We build inverted microscopes for cell culture labs, whose users watch living, unstained cells through the floors of dishes, flasks and plates.
We need a 20x phase contrast objective with a correction collar for those floors.

1. Volume: 1,500 a year.
2. It screws into our nosepiece, M25 x 0.75, with no more than 5 mm of thread, and seats on the nosepiece face. The specimen lies 60 mm from that face.
3. It works with our 200 mm tube lens, 22 mm image field and Ph1 condenser annulus. Numerical aperture is at least 0.40.
4. It must correct for anything from no floor to a 1.8 mm floor. Once set, the wavefront error on the axis stays under 0.07 wave rms.
5. At least 6 mm of air remains between the nose and the vessel floor.
6. The collar covers its whole range in one grip, 70 degrees at most, with no more than 80 N·mm. It stays where it is left, without a lock.
7. A setting repeats to 0.05 mm of floor thickness. The user can read it from the front wherever the mounting thread comes to rest.
8. The phase effect must not change as the collar turns.
9. Largest diameter is 38 mm, so that it clears its neighbours. Largest mass is 230 g, because the nosepiece moves to focus.
10. Users screw it in by whatever they grip, the collar included. It must take 0.3 N·m that way.
11. It is wiped with 70% ethanol. Culture medium drips on it from above and must not get inside.
12. We are a precision turning and optical assembly shop and buy our glass finished. There will be no dies or moulds for this run, and our finest gear hob is module 0.3.

# The design

**The floor is part of the optics**

A 200 mm tube lens and 20x fix the focal length at 10 mm. I choose NA 0.45, a step above the 0.40 asked, which makes the pupil 2 × 10 × 0.45 = 9 mm. The field at the specimen is 22/20 = 1.1 mm.

First I ask whether a moving lens is needed at all. A flat floor of thickness t adds spherical aberration of t(n²−1)NA⁴/(8n³). For 2 mm at n = 1.52 that is 3.8 µm, or 7 waves of green light, and about 0.5 wave rms at best focus. A fixed objective corrected for the middle of the range, 0.9 mm, would still be wrong by 0.23 wave at each end. The limit is 0.07, so one lens group has to move. I design for 0 to 2 mm of floor, which leaves a little beyond the 1.8 mm asked.

The free distance is long for a 10 mm focal length, so I put the positive power near the specimen and a negative doublet at the rear. From the front there is a 13 mm meniscus, a fixed 15.5 mm triplet, a moving 16 mm triplet and an 11.5 mm doublet. The nose stands 51.8 mm above the mounting shoulder, 8.2 mm from the specimen. A 2 mm floor shifts the focus out by 2 × (1 − 1/1.52) = 0.7 mm and takes up 2 mm itself, which leaves 6.9 mm of air.

The phase plate belongs at the pupil, which falls inside the length of the moving cell. Mounted on that cell it would travel with the collar and leave the plane where the annulus is imaged. So the fixed rear cell has a 14 mm snout that reaches up inside the moving cell's 14.4 mm bore and carries the plate at its end.

**Moving one lens without turning it**

The triplet moves 1 mm toward the nose for 2 mm of floor. I spread that over 60 degrees of collar, within one grip.

A coarse thread would need a 6 mm lead and would turn the lens, so any small centring error would swing round with the setting. A pin guided by a straight slot and driven by a closed helical one keeps the lens from turning, but the helical slot needs running play. With 0.04 mm of it, the setting is uncertain by 0.08 mm of floor, over the 0.05 allowed. I therefore use an open face cam with a spring that always holds the pin on one side.

The cam is a notch in the rear face of a brass drive ring. A stainless follower, 4.96 mm in diameter, is screwed to the moving cell and passes through a straight 5 mm slot in the carrier. The slot stops rotation, and the notch's end walls stop the collar.

The spring is 0.9 mm stainless wire, 18 mm outside, with two active coils. Its rate is 70,000 × 0.9⁴/(8 × 17.1³ × 2) = 0.57 N/mm. Free length is 11.5 mm and fitted length 6 to 7 mm, so it gives 3.2 to 2.6 N. The moving group weighs about 0.25 N, and I allow 0.6 N for guide friction, so at least 1.7 N still holds the pin on the cam.

Holding the setting is a matter of friction. A wave washer presses the drive ring onto the carrier's flange with 13 N, four times what the coil spring can lift. At a friction coefficient of 0.13 the drag is 0.13 × (13 × 13.4 + 9.8 × 13.5) = 40 N·mm. The cam slopes 4 degrees, so the spring pushes back with only 3.2 × 0.071 × 13.3 = 3 N·mm. A detent would limit the user to fixed steps, and refining the setting by eye needs none.

**Four lenses on one line**

The carrier is a single brass turning. Its guide bore, front cell bore and journal are cut in one chucking, then the two bores are lapped. The moving cell is 18.5 mm long in a 19 mm bore with 0.01 mm of play, so it can tilt by 2 minutes of arc at most. It runs on a 4 mm land at each end.

Lapping alone will not centre the front groups well enough. I estimate 0.044 wave of coma for each 0.01 mm of sideways shift of the second group, still to be tested. Two such errors in the same direction would use up the whole allowance. Instead of tightening every fit, I let the second cell float 0.1 mm each way. Pins through four 1.5 mm holes in the carrier push it until a star image is round, and then it is clamped and cemented. Two 0.5 mm brass shims, one on each side of it, are picked by thickness to set the focus distance and the residual spherical aberration.

The cells are turned brass, blackened against stray light, with 0.02 mm of glue gap round each lens. Threaded rings hold the front and rear cells. One ring design serves both places.

**What the hand touches**

Three separate sleeves cover the barrel: an index sleeve, the collar and a name sleeve. They are turned from 6061 aluminium and anodised. Together they hold about 7.3 cm³. In brass they would add 42 g and bring the 205 g objective to 247 g, over the limit. The nose cap is chrome-plated brass.

The mounting thread can stop at any angle, so the scale and its index line are repeated three times round. One set always lies within 60 degrees of the reader. Eleven bare ticks wouldn't say which end means no floor, so the figures 0, 1 and 2 are engraved above theirs, 2 mm high. The collar's grip is cut with the module 0.3 hob: 111 teeth on 34 mm, a pitch of 0.96 mm. The tooth roots stay at 32.65 mm, above the 32.3 mm top of the scale, so the hob clears the engraving.

At 1,500 a year without dies, turning suits the carrier, cells, rings and sleeves, since the fits need turned faces anyway. The shims are laser-cut from sheet and lapped, and the spring is coiled. Glass, screws and the wave washer are bought.

**Putting it together**

Glass is bonded and centred in its cells first. The rear cell enters the carrier from behind and is clamped. The spring and moving cell go in from the front, and the follower is screwed on through the slot. The drive ring drops over the follower, then the wave washer and closing ring follow. Next come shim, second cell, shim, front cell and front clamp ring, with the star adjustment before final tightening. The index sleeve slides on from behind and the collar from the front, and the scale is zeroed. Nose cap, name sleeve and rear stop finish it.

**Against the brief**

- Volume and tooling: no part needs a die or mould, and the module 0.3 hob is enough; shop hours are not costed, and whether they allow 1,500 a year must be worked out before release.
- Mount and 60 mm: the thread is met, 5 mm to the shoulder, which is the most allowed. The focus distance is set by shims and to be tested on each unit.
- Optics: 20x follows from the 10 mm focal length, to be tested. NA 0.40 clears the front opening over the whole field. At 0.45 with no floor, the outermost rays from the edge of the field are 0.02 mm outside the 9.6 mm opening and are cut off.
- Wavefront: to be tested. I estimate 0.03 wave over the range.
- Air at the nose: met, 6.9 mm with a 2 mm floor, against the 6 mm asked.
- Collar: 60 degrees of the 70 allowed, met. Turning back against the spring adds 3.2 × 13.3 × (0.13 + 0.07) = 9 N·mm at the cam, so the torque is 49 N·mm, or about 73 N·mm if friction rises to 0.2; torque and holding are to be tested with the grease.
- Repeatability: the follower's side play is 0.04/12 rad = 0.2 degrees, or 0.006 mm of floor. I estimate 0.02 mm in all, to be tested.
- Reading from the front: met. An index line is never more than 60 degrees to one side, where a figure still shows half its width.
- Phase effect: not shown yet. The plate does not move, but the annulus is imaged onto it through the triplet that does, so that image can shift and change size. Both must be traced over the 1 mm stroke, then tested.
- Ph1 annulus: not shown either. The plate's ring has no diameters in the model; they must be worked out from the annulus, the condenser's focal length and the lenses between the specimen and the plate.
- Size and mass: met, 34 mm of 38 and 205 g of 230.
- 0.3 N·m through the collar: this puts 300/13.3 = 23 N on the follower and 21 N on the collar's set screw, about 27 MPa in its brass pocket. The follower may mark the notch's end wall. The name sleeve holds by screw friction and sealant, and the closing ring under it by thread lock when the objective is unscrewed. The index sleeve's screw has play in its pocket, so if a hard grip makes it slip, the scale loses its zero. The grip of both sleeves' screws must be worked out against 300 N·mm, then tested at that torque together with the thread lock and the notch's end walls.
- Ethanol: anodised, chromed, blackened and bare brass outsides; to be tested.
- Drips: missed at the collar. The front lens is bonded and both ring gaps at the nose are sealed. The gaps beside the collar, 0.4 mm above it and 0.2 mm below, are open, and medium that runs down the outside can enter there. Before release a soft seal ring must close each gap, and a weaker wave washer must make room for their drag, since at a friction coefficient of 0.2 only 80 − 73 = 7 N·mm is left for both. The collar's torque and holding must be measured with all three in. The model doesn't have these changes yet: it still has both gaps open and the 13 N wave washer.

One hazard stays open: the nose is not sprung, so a user who focuses into a vessel hits it with a rigid part. Either the microscope's focus must stop short of the vessel or the nose must be sprung; I have yet to ask you whether there is such a stop.

design.py (build123d, millimetres) builds the pieces and their assembly, and ends with product, the parts list, where each made piece names the folder of its shop programs. Its other words: bodies: what moves as one, the first standing still; joins: how the copies of a body hold; joints: a tree, each at 0 in the pose drawn; holds_by: the pair that keeps a setting, or hand, or load; flexible: thin and springy; stops: copies that meet at the end of a range; followers: pushed along until they touch; springs: their two ends; order: each copy with the way it comes from, and how far; show: about six seconds of the product at work; part_of: the larger machine; yearly: how many are made in a year; spec: the ratings, loads, sizes and flows of such a product.

FILE: design.py
"""20x / 0.45 long working distance phase objective with a correction collar for 0 to 2 mm of glass."""
from math import atan, copysign, cos, radians, sin, sqrt, tan

from build123d import *


# Mount: M25 x 0.75 objective thread; the specimen lies 60 above the shoulder
MOUNT_D, MOUNT_PITCH, MOUNT_CORE, MOUNT_PILOT, MOUNT_RELIEF = 24.9, 0.75, 23.8, 0.5, 1.2
SHOULDER_Z = 5
NOSE_Z = SHOULDER_Z + 51.8

# Fits and edges
LAPPED, RUN = 0.01, 0.04  # play on the diameter: cells in their bores; sleeves and follower
EASY, GLUE, FLOAT = 0.06, 0.04, 0.2  # drive ring; lens seats; second cell, which is shifted to cancel coma
EDGE, CLEAR = 0.2, 0.2  # broken edges; play where nothing is centred
FINE, RELIEF, START = 0.5, 1, 0.4  # pitch, relief and starting chamfer of the fine threads
SPANNER_W, SPANNER_DEEP = 1.5, 0.8

# Correction: the collar swings 60 degrees for 2 mm of glass
SWING, GLASS_RANGE, SCALES = 60, 2, 3
STROKE = 1  # of the third group, toward the nose
LEAD = STROKE * 360 / SWING
FOLLOWER_Z, FOLLOWER_AT, SLOT_W, OVERRUN = 22, 180, 5, 0.2
INDEX_AT = -120

# Lens groups: diameter, height of the front vertex, thickness, front and rear radius (+ is convex).
# Focal length 10, working distance 8.2 to 6.9 from the nose
L1_D, L1_Z, L1_T, L1_FRONT, L1_REAR = 13, 56.3, 3.9, -50, 13.7
L2_D, L2_Z, L2_T, L2_FRONT, L2_REAR = 15.5, 52.1, 7.2, -167, 34
L3_D, L3_Z, L3_T, L3_FRONT, L3_REAR = 16, 43.3, 11.9, 24.4, 40
L4_D, L4_Z, L4_T, L4_FRONT, L4_REAR = 11.5, 14.5, 3.8, -7, 14.5
L1_CLEAR, L4_CLEAR = 9.6, 9.6  # across the hollow faces
PLATE_D, PLATE_Z, PLATE_T = 12.5, 29, 1  # at the pupil

# Carrier
SEAT_D, FLANGE_D, JOURNAL_D, NOSE_THREAD = 27.2, 29, 25, 24
FLANGE_Z, JOURNAL_Z, CLOSING_Z, CAP_Z, CARRIER_L = 15.3, 17.5, 29.5, 44, 52.5
REGISTER_D, REGISTER_Z = 23.2, 48  # centres the nose cap
GUIDE_D, CELL_D, RING_THREAD = 19, 20.4, 21
GUIDE_FROM, GUIDE_TO, CELL_TO = 9, 40, 48.8
SLOT_Z, SLOT_L = FOLLOWER_Z + STROKE / 2, SLOT_W + STROKE + 2 * OVERRUN
CENTRING_D, CENTRING_Z, CENTRING_HOLES, CENTRING_BAND = 1.5, 42.2, 4, 3  # for the pins that shift the second cell

# Cells, rings and follower
SECOND_L, SECOND_LAND, SECOND_NECK, SECOND_BORE = 7, 3.5, 17.4, 14.6
SECOND_MOUTH, SECOND_MOUTH_L = 16.6, 2.7  # the moving triplet runs into it
SHIM_D, SHIM_BORE, SHIM_T = 20.2, 17.8, 0.5
SECOND_Z = GUIDE_TO + SHIM_T
FRONT_Z = SECOND_Z + SECOND_LAND + SHIM_T
FRONT_LAND, FRONT_SKIRT_L, FRONT_D, FRONT_BORE, FRONT_BORE_L = 5.5, 3.7, 17.6, 16, 8.2
MOVING_Z, MOVING_L, MOVING_LAND, MOVING_BORE, FLAT_R = 19.5, 18.5, 4, 14.4, 9.15
REAR_FLANGE_D, REAR_FLANGE = 20, 2
REAR_Z = GUIDE_FROM - REAR_FLANGE
REAR_L, REAR_LAND, REAR_MOUTH, REAR_MOUTH_L, LEDGE_D = 23.3, 6.5, 13, 5.5, 10.2
SPIGOT_D, SPIGOT_L, SNOUT_D, SNOUT_BORE, NECK_D, NECK_L = 15.8, 1.5, 14, 11.8, 13.4, 4
SPRING_D, SPRING_WIRE, SPRING_COILS, SPRING_FREE = 18, 0.9, 2, 11.5  # 3.2 N at 0, 2.6 N at the end of the stroke
SPRING_Z = REAR_Z + REAR_LAND
SPRING_L = MOVING_Z - SPRING_Z
RING_L, RING_BORE = 3, 18
STOP_L, STOP_D, STOP_MOUTH, STOP_LAND = 3.5, 12, 17, 0.5
FOLLOWER_D, FOLLOWER_L, FOLLOWER_BORE, FOLLOWER_CBORE, FOLLOWER_SEAT = SLOT_W - RUN, 5, 1.7, 3.2, 3.2
BOLT, BOLT_PITCH, BOLT_L, BOLT_HEAD, BOLT_KEY = 1.6, 0.35, 5, 3, 1.5  # ISO 4762
DRIVE_D, DRIVE_L, DRIVE_LAND = 29, 11, 8  # above its land the bore is eased under the set screw
CAM_R, RUN_IN = (JOURNAL_D + DRIVE_D) / 4, 3  # the cam's slope begins so many degrees before the follower
CAM_SLOPE = atan(STROKE / (CAM_R * radians(SWING)))
CAM_RISE = LEAD * (RUN_IN + SWING) / 360
CAM_HIGH = FOLLOWER_Z + STROKE + FOLLOWER_D / 2 / cos(CAM_SLOPE) - JOURNAL_Z
CAM_LOW = CAM_HIGH - CAM_RISE
CLOSING_D, CLOSING_L, CLOSING_FLANGE = 28.8, 6.5, 1
WASHER_D, WASHER_BORE, WASHER_T, WAVES = 28.4, 25.2, 0.35, 3
WASHER_GAP, WASHER_PRESS = CLOSING_Z - JOURNAL_Z - DRIVE_L, 0.5  # 13 N, for about 40 N mm of drag

# Outside
INDEX_Z, INDEX_SMALL, WAIST_D = 5.7, 28.8, 31.7
INDEX_L = JOURNAL_Z - INDEX_Z
COLLAR_Z, COLLAR_L, SCALE_L, SCALE_TOP_D = 17.7, 11.5, 7.1, 32.3
KNURL_D, KNURL_EDGE, KNURL_ROOT, KNURL_FLANK = 34, 0.4, 0.16, 25
KNURL_MODULE, KNURL_TEETH = 0.3, 111
NAME_Z, NAME_L, NAME_BIG, NAME_SMALL, NAME_BEVEL, NAME_BORE = 29.6, 22.2, 32.3, 28.6, 0.9, 26.4
CAP_D, CAP_FLAT, CAP_MOUTH, CAP_HOLE, SKIRT_D = 25.4, 15.2, 13.4, 11.6, 26.2
CAP_L, CAP_CONE_H, CAP_BAND_H, CAP_STEP_H = NOSE_Z - CAP_Z, 3.4, 1.1, 0.4
CAP_THREAD_L, CAP_BORE, CAP_LIP, CAP_SLOPE = 4.5, 21.6, 0.35, 30
RIM_D, RIM_H, RIM_SUNK = 11.4, 0.45, 0.15  # the black rim round the front lens

# Engraving: glass thickness in mm and length of its tick
TICKS = {0: 1.5, 0.17: 2.2, 0.4: 1.3, 0.6: 1.3, 0.8: 1.3, 1: 1.3, 1.2: 2.2, 1.4: 1.3, 1.6: 1.3, 1.8: 1.3, 2: 1.3}
TICK_DEEP, TICK_VEE, INDEX_LINE = 0.25, 60, 2.5
# Figures above the ticks: glass thickness and the corners of the cutter's path, in half widths and half heights
FIGURES = {
    0: [(-1, -1), (-1, 1), (1, 1), (1, -1), (-1, -1)],
    1: [(0, 1), (0, -1)],
    2: [(-1, 1), (1, 1), (1, 0), (-1, 0), (-1, -1), (1, -1)]}
FIGURE_W, FIGURE_H, FIGURE_LINE, FIGURE_Z = 1, 1.7, 0.3, 3.9

# Set screws: size, length, height and angle
SMALL_SCREW, SMALL_SCREW_L, NAME_SCREW, NAME_SCREW_L = 1.6, 2.5, 2, 3
INDEX_SCREW_Z, COLLAR_SCREW_Z, NAME_SCREW_Z = 13.2, 26.7, 33.5
SLEEVE_SCREW_AT, COLLAR_SCREW_AT = -60, -36
INDEX_SINK, COLLAR_SINK, NAME_SINK = 1.8, 2.4, 2.4  # across the countersunk mouths of their holes
TIP_R, TIP_PLAY, COLLAR_TIP_R, COLLAR_TIP_PLAY = 12.7, 0.4, 13.8, 0.1  # the pockets and the groove for their tips


def sag(radius, d):
    """How far a lens face falls back from its vertex at diameter d; a hollow face rises."""
    return radius - copysign(sqrt(radius**2 - d**2 / 4), radius)


def broken(d, length):
    """A plain outside with both edges broken."""
    return [(d - 2 * EDGE, 0), (d, EDGE), (d, length - EDGE), (d - 2 * EDGE, length)]


def threaded(d, length):
    """An outside that is threaded from end to end."""
    return [(d - 2 * START, 0), (d, START), (d, length - START), (d - 2 * START, length)]


def section(outside, inside, grooves=(), recesses=()):
    """Half section of a turned piece. Outlines are (diameter, z), grooves and recesses (diameter, from, to)."""
    with BuildSketch(Plane.XZ) as half:
        Polygon(*[(d / 2, z) for d, z in outside + inside[::-1]], align=None)
        for cuts, side in ((grooves, Align.MIN), (recesses, Align.MAX)):
            for d, low, high in cuts:
                with Locations((d / 2, low)):
                    Rectangle(KNURL_D / 2, high - low, align=(side, Align.MIN), mode=Mode.SUBTRACT)
    return half.sketch


def radial(angle, z, r=0):
    """A plane that looks outward from the axis, with its y along the axis."""
    out = Vector(cos(radians(angle)), sin(radians(angle)))
    return Plane(out * r + Vector(0, 0, z), x_dir=Vector(0, 0, 1).cross(out), z_dir=out)


def on_cone(outside, angle, z):
    """A plane that looks outward from the cone that an outline has after its first edge."""
    (d0, z0), (d1, z1) = outside[1:3]
    return radial(angle, z, (d0 + (d1 - d0) * (z - z0) / (z1 - z0)) / 2)


def tick(outside, heights, angle, facing):
    """The two ends of a line's floor, sunk into that cone from the side 'facing'."""
    return [on_cone(outside, angle, z).origin - radial(facing, 0, TICK_DEEP).origin for z in heights]


def vee_cut(start, end, facing):
    """What a pointed cutter that comes from the angle 'facing' takes away between two points."""
    reach = 3 * TICK_DEEP
    half = reach * tan(radians(TICK_VEE / 2))
    with BuildPart() as cut:
        with BuildSketch(Location(start, (0, 0, facing))):
            Polygon((0, 0), (reach, -half), (reach, half), align=None)
        extrude(amount=(end - start).length, dir=(end - start).normalized())
    return cut.part


# ---- Carrier
CARRIER_OUT = [
    (MOUNT_CORE - 2 * EDGE, 0), (MOUNT_CORE, EDGE), (MOUNT_CORE, MOUNT_PILOT), (MOUNT_D, 2 * MOUNT_PILOT), (MOUNT_D, SHOULDER_Z),
    (SEAT_D - RUN - EDGE, SHOULDER_Z), (SEAT_D - RUN, SHOULDER_Z + EDGE / 2), (SEAT_D - RUN, FLANGE_Z),
    (FLANGE_D - CLEAR, FLANGE_Z), (FLANGE_D - CLEAR, JOURNAL_Z), (JOURNAL_D - EASY, JOURNAL_Z), (JOURNAL_D - EASY, CLOSING_Z),
    (NOSE_THREAD, CLOSING_Z), (NOSE_THREAD, REGISTER_Z - START), (REGISTER_D - RUN, REGISTER_Z),
    (REGISTER_D - RUN, CARRIER_L - EDGE), (REGISTER_D - RUN - 2 * EDGE, CARRIER_L)]
CARRIER_IN = [
    (RING_THREAD, 0), (RING_THREAD, GUIDE_FROM), (GUIDE_D + 2 * EDGE, GUIDE_FROM), (GUIDE_D, GUIDE_FROM + EDGE),
    (GUIDE_D, GUIDE_TO), (CELL_D, GUIDE_TO), (CELL_D, CELL_TO), (RING_THREAD, CELL_TO + RELIEF), (RING_THREAD, CARRIER_L)]
CARRIER_GROOVES = [
    (MOUNT_CORE, SHOULDER_Z - MOUNT_RELIEF, SHOULDER_Z), (NOSE_THREAD - 2 * START, CLOSING_Z, CLOSING_Z + RELIEF),
    (NOSE_THREAD - 2 * START, CENTRING_Z - CENTRING_BAND / 2, CENTRING_Z + CENTRING_BAND / 2)]
CARRIER_RECESSES = [(RING_THREAD + CLEAR, GUIDE_FROM - RELIEF, GUIDE_FROM), (RING_THREAD + CLEAR, CELL_TO, CELL_TO + RELIEF)]
CENTRING_AT = [i * 360 / CENTRING_HOLES for i in range(CENTRING_HOLES)]


def make_carrier():
    with BuildPart() as carrier:
        revolve(section(CARRIER_OUT, CARRIER_IN, CARRIER_GROOVES, CARRIER_RECESSES), Axis.Z)
        with BuildSketch(radial(FOLLOWER_AT, SLOT_Z)):  # keeps the follower, and with it the lens, from turning
            SlotOverall(SLOT_L, SLOT_W, rotation=90)
        extrude(amount=JOURNAL_D, mode=Mode.SUBTRACT)
        with BuildSketch(*[radial(angle, CENTRING_Z) for angle in CENTRING_AT]):
            Circle(CENTRING_D / 2)
        extrude(amount=NOSE_THREAD, mode=Mode.SUBTRACT)
        with BuildSketch(radial(SLEEVE_SCREW_AT, INDEX_SCREW_Z, TIP_R)):
            Circle((SMALL_SCREW + TIP_PLAY) / 2)
        extrude(amount=SMALL_SCREW_L, mode=Mode.SUBTRACT)
    return carrier.part


# ---- Cells, with the seats of their lenses
FRONT_L = NOSE_Z - RIM_SUNK - FRONT_Z
L1_RIM = L1_Z - sag(L1_FRONT, L1_CLEAR) - FRONT_Z
FRONT_OUT = [
    (CELL_D - LAPPED - 2 * EDGE, 0), (CELL_D - LAPPED, EDGE), (CELL_D - LAPPED, FRONT_LAND), (FRONT_D, FRONT_LAND),
    (FRONT_D, FRONT_L - RIM_H - (FRONT_D - RIM_D) / 2 * tan(radians(CAP_SLOPE))), (RIM_D, FRONT_L - RIM_H), (RIM_D, FRONT_L)]
FRONT_IN = [
    (SHIM_BORE, 0), (SHIM_BORE, FRONT_SKIRT_L), (FRONT_BORE, FRONT_SKIRT_L), (FRONT_BORE, FRONT_BORE_L), (L1_D + GLUE, FRONT_BORE_L + 1),
    (L1_D + GLUE, L1_RIM - (L1_D + GLUE - L1_CLEAR) / 2), (L1_CLEAR, L1_RIM), (L1_CLEAR, FRONT_L)]

L2_SEAT = L2_Z - L2_T + sag(L2_REAR, SECOND_BORE) - SECOND_Z
SECOND_OUT = [
    (CELL_D - FLOAT - EDGE, 0), (CELL_D - FLOAT, EDGE / 2), (CELL_D - FLOAT, SECOND_LAND), (SECOND_NECK, SECOND_LAND), (SECOND_NECK, SECOND_L)]
SECOND_IN = [
    (SECOND_MOUTH, 0), (SECOND_MOUTH, SECOND_MOUTH_L), (SECOND_BORE, SECOND_LAND),
    (SECOND_BORE, L2_SEAT), (L2_D + GLUE, L2_SEAT), (L2_D + GLUE, SECOND_L)]

L3_SEAT = L3_Z - L3_T + sag(L3_REAR, MOVING_BORE) - MOVING_Z
MOVING_OUT = broken(GUIDE_D - LAPPED, MOVING_L)
MOVING_GROOVES = [(GUIDE_D - 2 * EDGE, MOVING_LAND, MOVING_L - MOVING_LAND)]  # it runs on a land at each end
MOVING_IN = [(MOVING_BORE, 0), (MOVING_BORE, L3_SEAT), (L3_D + GLUE, L3_SEAT), (L3_D + GLUE, MOVING_L)]

L4_SEAT = L4_Z - sag(L4_FRONT, L4_CLEAR) - REAR_Z  # the doublet goes in from behind, and lies on its ground flat
PLATE_SEAT, NECK_Z = PLATE_Z - REAR_Z, SLOT_Z - REAR_Z
REAR_OUT = [
    (REAR_FLANGE_D - 2 * EDGE, 0), (REAR_FLANGE_D, EDGE), (REAR_FLANGE_D, REAR_FLANGE), (GUIDE_D - LAPPED, REAR_FLANGE),
    (GUIDE_D - LAPPED, REAR_LAND - EDGE), (GUIDE_D - LAPPED - 2 * EDGE, REAR_LAND), (SPIGOT_D, REAR_LAND),
    (SPIGOT_D, REAR_LAND + SPIGOT_L), (SNOUT_D, REAR_LAND + 2 * SPIGOT_L), (SNOUT_D, REAR_L)]
REAR_IN = [
    (REAR_MOUTH, 0), (REAR_MOUTH, REAR_MOUTH_L), (L4_D + GLUE, REAR_MOUTH_L + 1), (L4_D + GLUE, L4_SEAT), (LEDGE_D, L4_SEAT),
    (LEDGE_D, L4_SEAT + 1), (SNOUT_BORE, NECK_Z + NECK_L), (SNOUT_BORE, PLATE_SEAT), (PLATE_D + GLUE, PLATE_SEAT), (PLATE_D + GLUE, REAR_L)]
REAR_GROOVES = [(NECK_D, NECK_Z - NECK_L / 2, NECK_Z + NECK_L / 2)]  # clears the tip of the follower's screw


def make_front_cell():
    with BuildPart() as cell:
        revolve(section(FRONT_OUT, FRONT_IN), Axis.Z)
    return cell.part


def make_second_cell():
    with BuildPart() as cell:
        revolve(section(SECOND_OUT, SECOND_IN), Axis.Z)
    return cell.part


def make_moving_cell():
    with BuildPart() as cell:
        revolve(section(MOVING_OUT, MOVING_IN, MOVING_GROOVES), Axis.Z)
        split(bisect_by=radial(0, 0, FLAT_R), keep=Keep.BOTTOM)  # the flat seats the follower, and lets the air by
        with BuildSketch(radial(0, FOLLOWER_Z - MOVING_Z)):
            Circle(BOLT / 2)
        extrude(amount=GUIDE_D, mode=Mode.SUBTRACT)
    return cell.part


def make_rear_cell():
    with BuildPart() as cell:
        revolve(section(REAR_OUT, REAR_IN, REAR_GROOVES), Axis.Z)
    return cell.part


def make_shim():
    with BuildPart() as shim:
        with BuildSketch():
            Circle(SHIM_D / 2)
            Circle(SHIM_BORE / 2, mode=Mode.SUBTRACT)
        extrude(amount=SHIM_T)
    return shim.part


def make_cell_spring():
    """At its fitted length. It holds the follower against the cam, whichever way the collar turns."""
    with BuildPart() as spring:
        with BuildSketch():
            Circle(SPRING_D / 2)
            Circle(SPRING_D / 2 - SPRING_WIRE, mode=Mode.SUBTRACT)
        extrude(amount=SPRING_L)
    return spring.part


# ---- Threaded rings, each with two spanner slots in its upper face
RING_OUT, RING_IN = threaded(RING_THREAD, RING_L), [(RING_BORE, 0), (RING_BORE, RING_L)]
STOP_OUT, STOP_IN = threaded(RING_THREAD, STOP_L), [(STOP_D, 0), (STOP_D, STOP_LAND), (STOP_MOUTH, STOP_L)]
CLOSING_OUT = [(CLOSING_D, 0), (CLOSING_D, CLOSING_FLANGE), (NAME_BORE - RUN, CLOSING_FLANGE)] + broken(NAME_BORE - RUN, CLOSING_L)[2:]
CLOSING_IN = [(NOSE_THREAD, 0), (NOSE_THREAD, CLOSING_L)]
GROOVE_Z, GROOVE_W = NAME_SCREW_Z - CLOSING_Z, NAME_SCREW + TIP_PLAY
CLOSING_GROOVES = [(2 * TIP_R, GROOVE_Z - GROOVE_W / 2, GROOVE_Z + GROOVE_W / 2)]  # all round, since the thread may end at any angle


def slotted_ring(outside, inside, grooves=()):
    with BuildPart() as ring:
        revolve(section(outside, inside, grooves), Axis.Z)
        with BuildSketch(Plane.XY.offset(outside[-1][1])):
            Rectangle(KNURL_D, SPANNER_W)
        extrude(amount=-SPANNER_DEEP, mode=Mode.SUBTRACT)
    return ring.part


def make_clamp_ring():
    return slotted_ring(RING_OUT, RING_IN)


def make_rear_stop():
    return slotted_ring(STOP_OUT, STOP_IN)


def make_closing_ring():
    return slotted_ring(CLOSING_OUT, CLOSING_IN, CLOSING_GROOVES)


# ---- Drive from the collar to the moving cell
DRIVE_OUT = broken(DRIVE_D - RUN, DRIVE_L)
DRIVE_IN = [
    (JOURNAL_D + 2 * EDGE, 0), (JOURNAL_D, EDGE), (JOURNAL_D, DRIVE_LAND),
    (JOURNAL_D + CLEAR, DRIVE_LAND + 0.5), (JOURNAL_D + CLEAR, DRIVE_L)]
FOLLOWER_OUT = broken(FOLLOWER_D, FOLLOWER_L)
FOLLOWER_IN = [(FOLLOWER_BORE, 0), (FOLLOWER_BORE, FOLLOWER_SEAT), (FOLLOWER_CBORE, FOLLOWER_SEAT), (FOLLOWER_CBORE, FOLLOWER_L)]


def make_drive_ring():
    with BuildPart() as ring:
        revolve(section(DRIVE_OUT, DRIVE_IN), Axis.Z)
        # face cam: a notch in the rear face, with a helical floor; its end walls are the collar's stops
        with BuildLine() as path:
            Helix(LEAD, CAM_RISE, CAM_R, lefthand=True)
        with BuildSketch(Plane.XZ):
            with Locations((CAM_R, 0)):
                Rectangle(FOLLOWER_L, 2 * CAM_LOW)
        notch = sweep(path=path.line, is_frenet=True, mode=Mode.PRIVATE)
        add(notch, rotation=(0, 0, FOLLOWER_AT + RUN_IN), mode=Mode.SUBTRACT)
        for angle, height, side in ((FOLLOWER_AT, CAM_LOW, Align.MIN), (FOLLOWER_AT - SWING, CAM_HIGH, Align.MAX)):
            with BuildSketch(radial(angle, 0)):
                Rectangle(SLOT_W / 2, 2 * height, align=(side, Align.CENTER))
            extrude(amount=DRIVE_D, mode=Mode.SUBTRACT)
        with BuildSketch(radial(COLLAR_SCREW_AT, COLLAR_SCREW_Z - JOURNAL_Z, COLLAR_TIP_R)):  # keys the collar, and sets its height
            Circle((SMALL_SCREW + COLLAR_TIP_PLAY) / 2)
        extrude(amount=SMALL_SCREW_L, mode=Mode.SUBTRACT)
    return ring.part


def make_follower():
    with BuildPart() as follower:
        revolve(section(FOLLOWER_OUT, FOLLOWER_IN), Axis.Z)
    return follower.part


# ---- Sleeves, collar and nose cap
INDEX_OUT = [(INDEX_SMALL - 2 * EDGE, 0), (INDEX_SMALL, EDGE), (WAIST_D, INDEX_L - EDGE), (WAIST_D - 2 * EDGE, INDEX_L)]
INDEX_SEAT = FLANGE_Z - INDEX_Z
INDEX_IN = [(SEAT_D, 0), (SEAT_D, INDEX_SEAT - EDGE), (SEAT_D + 2 * EDGE, INDEX_SEAT), (FLANGE_D, INDEX_SEAT), (FLANGE_D, INDEX_L)]
COLLAR_OUT = [
    (WAIST_D - EDGE, 0), (WAIST_D, EDGE / 2), (SCALE_TOP_D, SCALE_L), (KNURL_D - 2 * KNURL_EDGE, SCALE_L),
    (KNURL_D, SCALE_L + KNURL_EDGE), (KNURL_D, COLLAR_L - EDGE), (KNURL_D - 2 * KNURL_EDGE, COLLAR_L)]
COLLAR_IN = [(DRIVE_D, 0), (DRIVE_D, COLLAR_L)]
NAME_SEAT = CLOSING_Z + CLOSING_FLANGE - NAME_Z
NAME_OUT = [(NAME_BIG - 2 * EDGE, 0), (NAME_BIG, EDGE), (NAME_SMALL, NAME_L - NAME_BEVEL), (NAME_SMALL - 2 * NAME_BEVEL, NAME_L)]
NAME_IN = [(CLOSING_D + CLEAR, 0), (CLOSING_D + CLEAR, NAME_SEAT), (NAME_BORE, NAME_SEAT), (NAME_BORE, NAME_L)]
BAND_Z = CAP_L - CAP_CONE_H - CAP_BAND_H
CAP_OUT = [
    (SKIRT_D - 2 * EDGE, 0), (SKIRT_D, EDGE), (SKIRT_D, BAND_Z - CAP_STEP_H), (CAP_D, BAND_Z),
    (CAP_D, CAP_L - CAP_CONE_H), (CAP_FLAT, CAP_L)]
CAP_IN = [
    (NOSE_THREAD, 0), (NOSE_THREAD, CAP_THREAD_L), (REGISTER_D, CAP_THREAD_L), (REGISTER_D, CARRIER_L - CAP_Z),
    (CAP_BORE, CARRIER_L - CAP_Z), (CAP_BORE, CAP_L - CAP_LIP - (CAP_BORE - CAP_HOLE) / 2 * tan(radians(CAP_SLOPE))),
    (CAP_HOLE, CAP_L - CAP_LIP), (CAP_HOLE, CAP_L - RIM_SUNK), (CAP_MOUTH, CAP_L)]
CAP_RECESSES = [(NOSE_THREAD + CLEAR, CAP_THREAD_L - RELIEF, CAP_THREAD_L)]

# Index line and scale are repeated three times round
INDEX_FACING = [INDEX_AT + i * 360 / SCALES for i in range(SCALES)]
SCALE_FACING = [angle - SWING / 2 for angle in INDEX_FACING]
INDEX_HOLE = on_cone(INDEX_OUT, SLEEVE_SCREW_AT, INDEX_SCREW_Z - INDEX_Z)
NAME_HOLE = on_cone(NAME_OUT, SLEEVE_SCREW_AT, NAME_SCREW_Z - NAME_Z)
COLLAR_HOLE = radial(COLLAR_SCREW_AT, COLLAR_SCREW_Z - COLLAR_Z, KNURL_D / 2)


def screw_hole(plane, d, sink):
    """What tap and countersink take out of one wall."""
    with BuildPart() as hole:
        with BuildSketch(Plane.XZ):
            Polygon((0, -4), (d / 2, -4), (d / 2, (d - sink) / 2), (sink / 2 + 1, 1), (0, 1), align=None)
        revolve(axis=Axis.Z)
    return plane.location * hole.part


def index_lines(facing):
    return [tick(INDEX_OUT, (INDEX_L, INDEX_L - INDEX_LINE), facing, facing)]


def scale_lines(facing):
    return [tick(COLLAR_OUT, (0, length), facing + SWING * (0.5 - glass / GLASS_RANGE), facing) for glass, length in TICKS.items()]


def figure_cut(plane, path):
    """What the cutter takes away along the strokes of one figure."""
    with BuildPart() as cut:
        for (x0, y0), (x1, y1) in zip(path, path[1:]):
            with Locations(((x0 + x1) * FIGURE_W / 4, (y0 + y1) * FIGURE_H / 4, 0)):
                Box(abs(x1 - x0) * FIGURE_W / 2 + FIGURE_LINE, abs(y1 - y0) * FIGURE_H / 2 + FIGURE_LINE, 2 * TICK_DEEP)
    return plane.location * cut.part


def scale_figures(facing):
    return [figure_cut(on_cone(COLLAR_OUT, facing + SWING * (0.5 - glass / GLASS_RANGE), FIGURE_Z), path)
            for glass, path in FIGURES.items()]


def make_index_sleeve():
    with BuildPart() as sleeve:
        revolve(section(INDEX_OUT, INDEX_IN), Axis.Z)
        add([vee_cut(*line, facing) for facing in INDEX_FACING for line in index_lines(facing)], mode=Mode.SUBTRACT)
        add(screw_hole(INDEX_HOLE, SMALL_SCREW, INDEX_SINK), mode=Mode.SUBTRACT)
    return sleeve.part


def make_collar():
    with BuildPart() as collar:
        revolve(section(COLLAR_OUT, COLLAR_IN), Axis.Z)
        with BuildSketch(Plane.XY.offset(SCALE_L)):  # the gaps of the knurl
            half = KNURL_ROOT / 2 + 0.8 * tan(radians(KNURL_FLANK))
            with PolarLocations(KNURL_D / 2 - 2.25 * KNURL_MODULE, KNURL_TEETH, start_angle=180 / KNURL_TEETH):
                Polygon((0, KNURL_ROOT / 2), (0, -KNURL_ROOT / 2), (0.8, -half), (0.8, half), align=None)
        extrude(amount=COLLAR_L, mode=Mode.SUBTRACT)
        add([vee_cut(*line, facing) for facing in SCALE_FACING for line in scale_lines(facing)], mode=Mode.SUBTRACT)
        add([figure for facing in SCALE_FACING for figure in scale_figures(facing)], mode=Mode.SUBTRACT)
        add(screw_hole(COLLAR_HOLE, SMALL_SCREW, COLLAR_SINK), mode=Mode.SUBTRACT)
    return collar.part


def make_name_sleeve():
    with BuildPart() as sleeve:
        revolve(section(NAME_OUT, NAME_IN), Axis.Z)
        add(screw_hole(NAME_HOLE, NAME_SCREW, NAME_SINK), mode=Mode.SUBTRACT)
    return sleeve.part


def make_nose_cap():
    with BuildPart() as cap:
        revolve(section(CAP_OUT, CAP_IN, recesses=CAP_RECESSES), Axis.Z)
    return cap.part


# ---- Bought pieces
def make_lens(d, thick, front, rear, clear=None, bevel=0):
    """A lens or cemented group, origin at its front vertex. Outside its clear front it is ground flat, or bevelled."""
    clear = clear or d
    top, bottom = -sag(front, clear), sag(rear, d) - thick
    rim = [(clear / 2, top), (d / 2, top - bevel), (d / 2, bottom)]
    with BuildPart() as lens:
        with BuildSketch(Plane.XZ):
            with BuildLine():
                TangentArc((0, 0), rim[0], tangent=(1, 0))
                Polyline(*dict.fromkeys(rim))
                TangentArc((0, -thick), rim[-1], tangent=(1, 0))
                Line((0, -thick), (0, 0))
            make_face()
        revolve(axis=Axis.Z)
    return lens.part


def make_phase_plate():
    with BuildPart() as plate:
        with BuildSketch():
            Circle(PLATE_D / 2)
        extrude(amount=PLATE_T)
    return plate.part


def make_wave_washer():
    """At its free height, origin in its middle plane; its crests are drawn into the two rings that it presses apart."""
    wave = (WASHER_GAP + WASHER_PRESS - WASHER_T) / 2
    with BuildPart() as washer:
        for half in range(2 * WAVES):
            for step in range(7):
                angle = (half + step / 6) * 180 / WAVES
                with BuildSketch(Plane.XZ.rotated((0, 0, angle))):
                    with Locations(((WASHER_D + WASHER_BORE) / 4, wave * cos(radians(WAVES * angle)))):
                        Rectangle((WASHER_D - WASHER_BORE) / 2, WASHER_T)
            loft()
    return washer.part


def make_cap_screw():
    with BuildPart() as screw:
        Cylinder(BOLT / 2, BOLT_L, align=(Align.CENTER, Align.CENTER, Align.MAX))
        Cylinder(BOLT_HEAD / 2, BOLT, align=(Align.CENTER, Align.CENTER, Align.MIN))
        with BuildSketch(Plane.XY.offset(BOLT)):
            RegularPolygon(BOLT_KEY / 2, 6, major_radius=False)
        extrude(amount=-0.9, mode=Mode.SUBTRACT)
    return screw.part


def make_set_screw(d, length, key):
    with BuildPart() as screw:
        Cylinder(d / 2, length, align=(Align.CENTER, Align.CENTER, Align.MAX))
        chamfer(screw.edges().filter_by(GeomType.CIRCLE), d / 8)
        with BuildSketch():
            RegularPolygon(key / 2, 6, major_radius=False)
        extrude(amount=-0.8, mode=Mode.SUBTRACT)
    return screw.part


if __name__ == "__main__":
    clamp_ring, shim = make_clamp_ring(), make_shim()
    small_screw, name_screw = make_set_screw(SMALL_SCREW, SMALL_SCREW_L, 0.7), make_set_screw(NAME_SCREW, NAME_SCREW_L, 0.9)
    turned_over = Rot(180, 0, 0)
    assembly = Compound(children=[
        Location() * make_carrier(),  # Carrier-1
        Pos(0, 0, REAR_Z) * make_rear_cell(),  # Rear cell-1
        Pos(0, 0, L4_Z) * make_lens(L4_D, L4_T, L4_FRONT, L4_REAR, L4_CLEAR),  # Rear doublet-1
        Pos(0, 0, PLATE_Z) * make_phase_plate(),  # Phase plate-1
        Pos(0, 0, REAR_Z) * turned_over * clamp_ring,  # Clamp ring-1
        Pos(0, 0, REAR_Z - RING_L) * turned_over * make_rear_stop(),  # Rear stop-1
        Pos(0, 0, SPRING_Z) * make_cell_spring(),  # Cell spring-1
        Pos(0, 0, MOVING_Z) * Rot(0, 0, FOLLOWER_AT) * make_moving_cell(),  # Moving cell-1
        Pos(0, 0, L3_Z) * make_lens(L3_D, L3_T, L3_FRONT, L3_REAR),  # Moving triplet-1
        radial(FOLLOWER_AT, FOLLOWER_Z, FLAT_R).location * make_follower(),  # Follower-1
        radial(FOLLOWER_AT, FOLLOWER_Z, FLAT_R + FOLLOWER_SEAT).location * make_cap_screw(),  # Cap screw-1
        Pos(0, 0, GUIDE_TO) * shim,  # Shim-1
        Pos(0, 0, SECOND_Z) * make_second_cell(),  # Second cell-1
        Pos(0, 0, L2_Z) * make_lens(L2_D, L2_T, L2_FRONT, L2_REAR),  # Second triplet-1
        Pos(0, 0, SECOND_Z + SECOND_LAND) * shim,  # Shim-2
        Pos(0, 0, FRONT_Z) * make_front_cell(),  # Front cell-1
        Pos(0, 0, L1_Z) * make_lens(L1_D, L1_T, L1_FRONT, L1_REAR, L1_CLEAR, bevel=(L1_D - L1_CLEAR) / 2),  # Front lens-1
        Pos(0, 0, FRONT_Z + FRONT_LAND) * clamp_ring,  # Clamp ring-2
        Pos(0, 0, JOURNAL_Z) * make_drive_ring(),  # Drive ring-1
        Pos(0, 0, CLOSING_Z - WASHER_GAP / 2) * make_wave_washer(),  # Wave washer-1
        Pos(0, 0, CLOSING_Z) * make_closing_ring(),  # Closing ring-1
        Pos(0, 0, INDEX_Z) * make_index_sleeve(),  # Index sleeve-1
        Pos(0, 0, COLLAR_Z) * make_collar(),  # Collar-1
        Pos(0, 0, NAME_Z) * make_name_sleeve(),  # Name sleeve-1
        Pos(0, 0, CAP_Z) * make_nose_cap(),  # Nose cap-1
        radial(SLEEVE_SCREW_AT, INDEX_SCREW_Z, TIP_R + SMALL_SCREW_L).location * small_screw,  # Small set screw-1
        radial(COLLAR_SCREW_AT, COLLAR_SCREW_Z, COLLAR_TIP_R + SMALL_SCREW_L).location * small_screw,  # Small set screw-2
        radial(SLEEVE_SCREW_AT, NAME_SCREW_Z, TIP_R + NAME_SCREW_L).location * name_screw,  # Set screw-1
    ])

UP, DOWN = [0, 0, 1], [0, 0, -1]
BRASS, ALUMINIUM, STAINLESS, SPRING_STEEL = "brass C360", "aluminium 6061-T6", "stainless steel 303", "stainless steel 304"


def thread(male, d, low, high, pitch=FINE):
    return {"male": male, "d": d, "pitch": pitch, "from": [0, 0, low], "to": [0, 0, high]}


def made(folder, material, finish, *threads):
    return {"folder": folder, "material": material, "finish": finish, "threads": list(threads)}


def optic(name, grams):
    return {"bought": name, "material": "glass", "finish": "clear", "grams": grams}


def put(name, way, travel):
    return {"put": [name], "from": way, "travel": travel}


def bonded(cell, *glass):
    return {"group": cell, "steps": [{"put": [cell + "-1"]}, *glass]}


ANODISED, BLACKENED = "#2f2b2a anodised aluminium", "#181818 blackened brass"
MOUNT_TURN = round(360 * (SHOULDER_Z - 2 * MOUNT_PILOT) / MOUNT_PITCH)
BY_THE_SLEEVE = {"grip": "Name sleeve-1", "at": [0, -NAME_BIG / 2, NAME_Z + 1], "by": ["mount thread", "shoulder on the nosepiece"],
                 "source": "usual values"}
BY_THE_KNURL = {"joint": "collar", "grip": "Collar-1", "at": [0, -KNURL_D / 2, COLLAR_SCREW_Z], "hold": "Index sleeve-1",
                "by": ["Wave washer-1", ["Wave washer-1", "Drive ring-1"], ["Drive ring-1", "Carrier-1"],
                       "Cell spring-1", ["Follower-1", "Drive ring-1"], "grease"], "source": "worked"}
product = {
    "name": "20x / 0.45 phase contrast objective with correction collar",
    "yearly": 1500,
    "part_of": "inverted microscope",
    "pieces": {
        "Carrier": made("carrier", BRASS, "brass",
                        thread(True, MOUNT_D, MOUNT_PILOT, SHOULDER_Z - MOUNT_RELIEF, MOUNT_PITCH),
                        thread(True, NOSE_THREAD, CLOSING_Z + RELIEF, REGISTER_Z),
                        thread(False, RING_THREAD, 0, GUIDE_FROM - RELIEF),
                        thread(False, RING_THREAD, CELL_TO + RELIEF, CARRIER_L)),
        "Front cell": made("front_cell", BRASS, BLACKENED),
        "Second cell": made("second_cell", BRASS, BLACKENED),
        "Moving cell": made("moving_cell", BRASS, BLACKENED) | {"threads": [
            {"male": False, "d": BOLT, "pitch": BOLT_PITCH,
             "from": [MOVING_BORE / 2, 0, FOLLOWER_Z - MOVING_Z], "to": [FLAT_R, 0, FOLLOWER_Z - MOVING_Z]}]},
        "Rear cell": made("rear_cell", BRASS, BLACKENED),
        "Shim": made("shim", "brass C260", "brass"),
        "Clamp ring": made("clamp_ring", BRASS, BLACKENED, thread(True, RING_THREAD, 0, RING_L)),
        "Rear stop": made("rear_stop", BRASS, BLACKENED, thread(True, RING_THREAD, 0, STOP_L)),
        "Closing ring": made("closing_ring", BRASS, "brass", thread(False, NOSE_THREAD, 0, CLOSING_L)),
        "Drive ring": made("drive_ring", BRASS, "brass"),
        "Follower": made("follower", STAINLESS, "stainless steel"),
        "Cell spring": made("cell_spring", SPRING_STEEL, "stainless steel"),
        "Index sleeve": made("index_sleeve", ALUMINIUM, ANODISED),
        "Collar": made("collar", ALUMINIUM, ANODISED),
        "Name sleeve": made("name_sleeve", ALUMINIUM, ANODISED),
        "Nose cap": made("nose_cap", BRASS, "chrome", thread(False, NOSE_THREAD, 0, CAP_THREAD_L - RELIEF)),
        # An optical shop makes the glass to order; each cemented group is drawn as one body
        "Front lens": optic("coated meniscus lens 13 x 3.9, n 1.816", 2),
        "Second triplet": optic("coated cemented triplet lens 15.5 x 7.2, n 1.720, 1.434 and 1.816, joined at R10.8 and R12.9", 4.9),
        "Moving triplet": optic("coated cemented triplet lens 16 x 11.9, n 1.805, 1.603 and 1.805, joined at R13.2 and R15.4", 7.6),
        "Rear doublet": optic("coated cemented doublet lens 11.5 x 3.8, n 1.720 and 1.497, joined at R6.7", 1.5),
        "Phase plate": optic("Ph1 phase plate 12.5 x 1, quarter-wave ring 25%, side rings 50%", 0.3),
        "Wave washer": {"bought": "wave spring washer 25.2 x 28.4 x 0.35, 3 waves, 1.5 high, 13 N at 1",
                        "material": "stainless spring steel 301", "finish": "stainless steel", "flexible": True},
        "Cap screw": {"bought": "ISO4762 M1.6x5", "material": "stainless steel 304", "finish": "stainless steel"},
        "Small set screw": {"bought": "ISO4026 M1.6x2.5", "material": "stainless steel 304", "finish": "stainless steel"},
        "Set screw": {"bought": "ISO4026 M2x3", "material": "stainless steel 304", "finish": "stainless steel"},
    },
    "bodies": {
        "barrel": ["Carrier-1"],
        "collar": ["Drive ring-1", "Collar-1", "Small set screw-2"],
        "moving group": ["Moving cell-1", "Moving triplet-1", "Follower-1", "Cap screw-1"],
    },
    "joins": [
        ["Front lens-1", "Front cell-1", "glue"], ["Second triplet-1", "Second cell-1", "glue"],
        ["Moving triplet-1", "Moving cell-1", "glue"], ["Rear doublet-1", "Rear cell-1", "glue"],
        ["Phase plate-1", "Rear cell-1", "glue"],
        # thread-locking adhesive
        ["Closing ring-1", "Carrier-1", "glue"], ["Cap screw-1", "Moving cell-1", "glue"], ["Small set screw-1", "Index sleeve-1", "glue"],
        ["Small set screw-2", "Collar-1", "glue"], ["Set screw-1", "Name sleeve-1", "glue"],
        ["Clamp ring-1", "Carrier-1", "glue"], ["Clamp ring-2", "Carrier-1", "glue"], ["Nose cap-1", "Carrier-1", "glue"],
        # cement through the centring holes, which it plugs
        ["Second cell-1", "Carrier-1", "glue"],
        # sealant, wiped flush in the two ring gaps that open toward the specimen, so that spills run off
        ["Nose cap-1", "Front cell-1", "glue"], ["Name sleeve-1", "Nose cap-1", "glue"],
    ],
    "joints": [
        {"name": "collar", "type": "hinge", "on": "barrel", "moves": "collar", "at": [0, 0, FOLLOWER_Z], "axis": UP,
         "range": [0, SWING], "holds_by": ["Wave washer-1", "Drive ring-1"]},
        {"name": "correction", "type": "slide", "on": "barrel", "moves": "moving group", "at": [0, 0, FOLLOWER_Z], "axis": UP,
         "range": [-OVERRUN, STROKE + OVERRUN]},
    ],
    "followers": [{"joint": "correction", "between": ["Follower-1", "Drive ring-1"], "toward": 1}],
    "springs": [{"copy": "Cell spring-1", "from": ["barrel", [0, 0, SPRING_Z]], "to": ["moving group", [0, 0, MOVING_Z]]}],
    "stops": [{"joint": "collar", "at": end, "between": ["Drive ring-1", "Follower-1"]} for end in (0, SWING)],
    # Each lens is centred on its cell's land as it is bonded, and the drive is greased. The two shims are picked for the parfocal
    # distance and the least spherical aberration. With the front ring snug, the second cell is pushed until a star image is round
    "order": [
        bonded("Rear cell", put("Rear doublet-1", DOWN, 25), put("Phase plate-1", UP, 25)),
        bonded("Moving cell", put("Moving triplet-1", UP, 25)),
        bonded("Second cell", put("Second triplet-1", UP, 25)),
        bonded("Front cell", put("Front lens-1", DOWN, 25)),
        {"put": ["Carrier-1"]},
        put("@Rear cell", DOWN, 35), put("Clamp ring-1", DOWN, 10),
        put("Cell spring-1", UP, 42), put("@Moving cell", UP, 35),
        put("Follower-1", radial(FOLLOWER_AT, 0).z_dir, 10), put("Cap screw-1", radial(FOLLOWER_AT, 0).z_dir, 10),
        put("Drive ring-1", UP, 40), put("Wave washer-1", UP, 32), put("Closing ring-1", UP, 30),
        put("Shim-1", UP, 15), put("@Second cell", UP, 15), put("Shim-2", UP, 12), put("@Front cell", UP, 12), put("Clamp ring-2", UP, 10),
        put("Index sleeve-1", DOWN, 20), put("Small set screw-1", radial(SLEEVE_SCREW_AT, 0).z_dir, 5),
        put("Collar-1", UP, 42), put("Small set screw-2", radial(COLLAR_SCREW_AT, 0).z_dir, 5),
        put("Nose cap-1", UP, 15),
        put("Name sleeve-1", UP, 30), put("Set screw-1", radial(SLEEVE_SCREW_AT, 0).z_dir, 5),
        put("Rear stop-1", DOWN, 8),
    ],
    "show": [
        {"move": {"collar": SWING}, "seconds": 2}, {"move": {"collar": 0.4 * SWING}, "seconds": 1.5},
        {"move": {"collar": 0.6 * SWING}, "seconds": 1}, {"move": {"collar": 0}, "seconds": 1.5},
    ],
    "spec": {
        "size": [KNURL_D, KNURL_D, NOSE_Z], "grams": 205,
        "mates": [["Carrier-1", "M25 objective"]],
        "meets": ["ethanol"], "range_c": [0, 40],
        "work": [{"drive": "collar", "by": "finger", "out": "correction", "travel": STROKE}],
        "loads": [{"joint": "collar", "newton_metres": 0.3}],  # the seating torque, if it is screwed in by the collar
        "acts": [
            {"act": "screw into the nosepiece", "mate": "M25 nosepiece", "from": 0, "to": MOUNT_TURN, **BY_THE_SLEEVE,
             "curve": [[0, 5], [MOUNT_TURN - 10, 10], [MOUNT_TURN, 300]]},
            {"act": "set the collar to the glass thickness", "from": 0, "to": SWING, **BY_THE_KNURL,
             "curve": [[0, 0], [0.5, 50], [2, 40], [SWING - 0.5, 40], [SWING, 80]]},
            {"act": "turn the collar back to the sharpest image", "from": SWING, "to": 0.6 * SWING, **BY_THE_KNURL,
             "curve": [[SWING, 0], [SWING - 0.5, 50], [SWING - 2, 40], [0.6 * SWING, 40]]},
            {"act": "unscrew from the nosepiece", "mate": "M25 nosepiece", "from": MOUNT_TURN, "to": 0, **BY_THE_SLEEVE,
             "curve": [[MOUNT_TURN, 250], [MOUNT_TURN - 10, 10], [0, 5]]},
        ],
    },
}
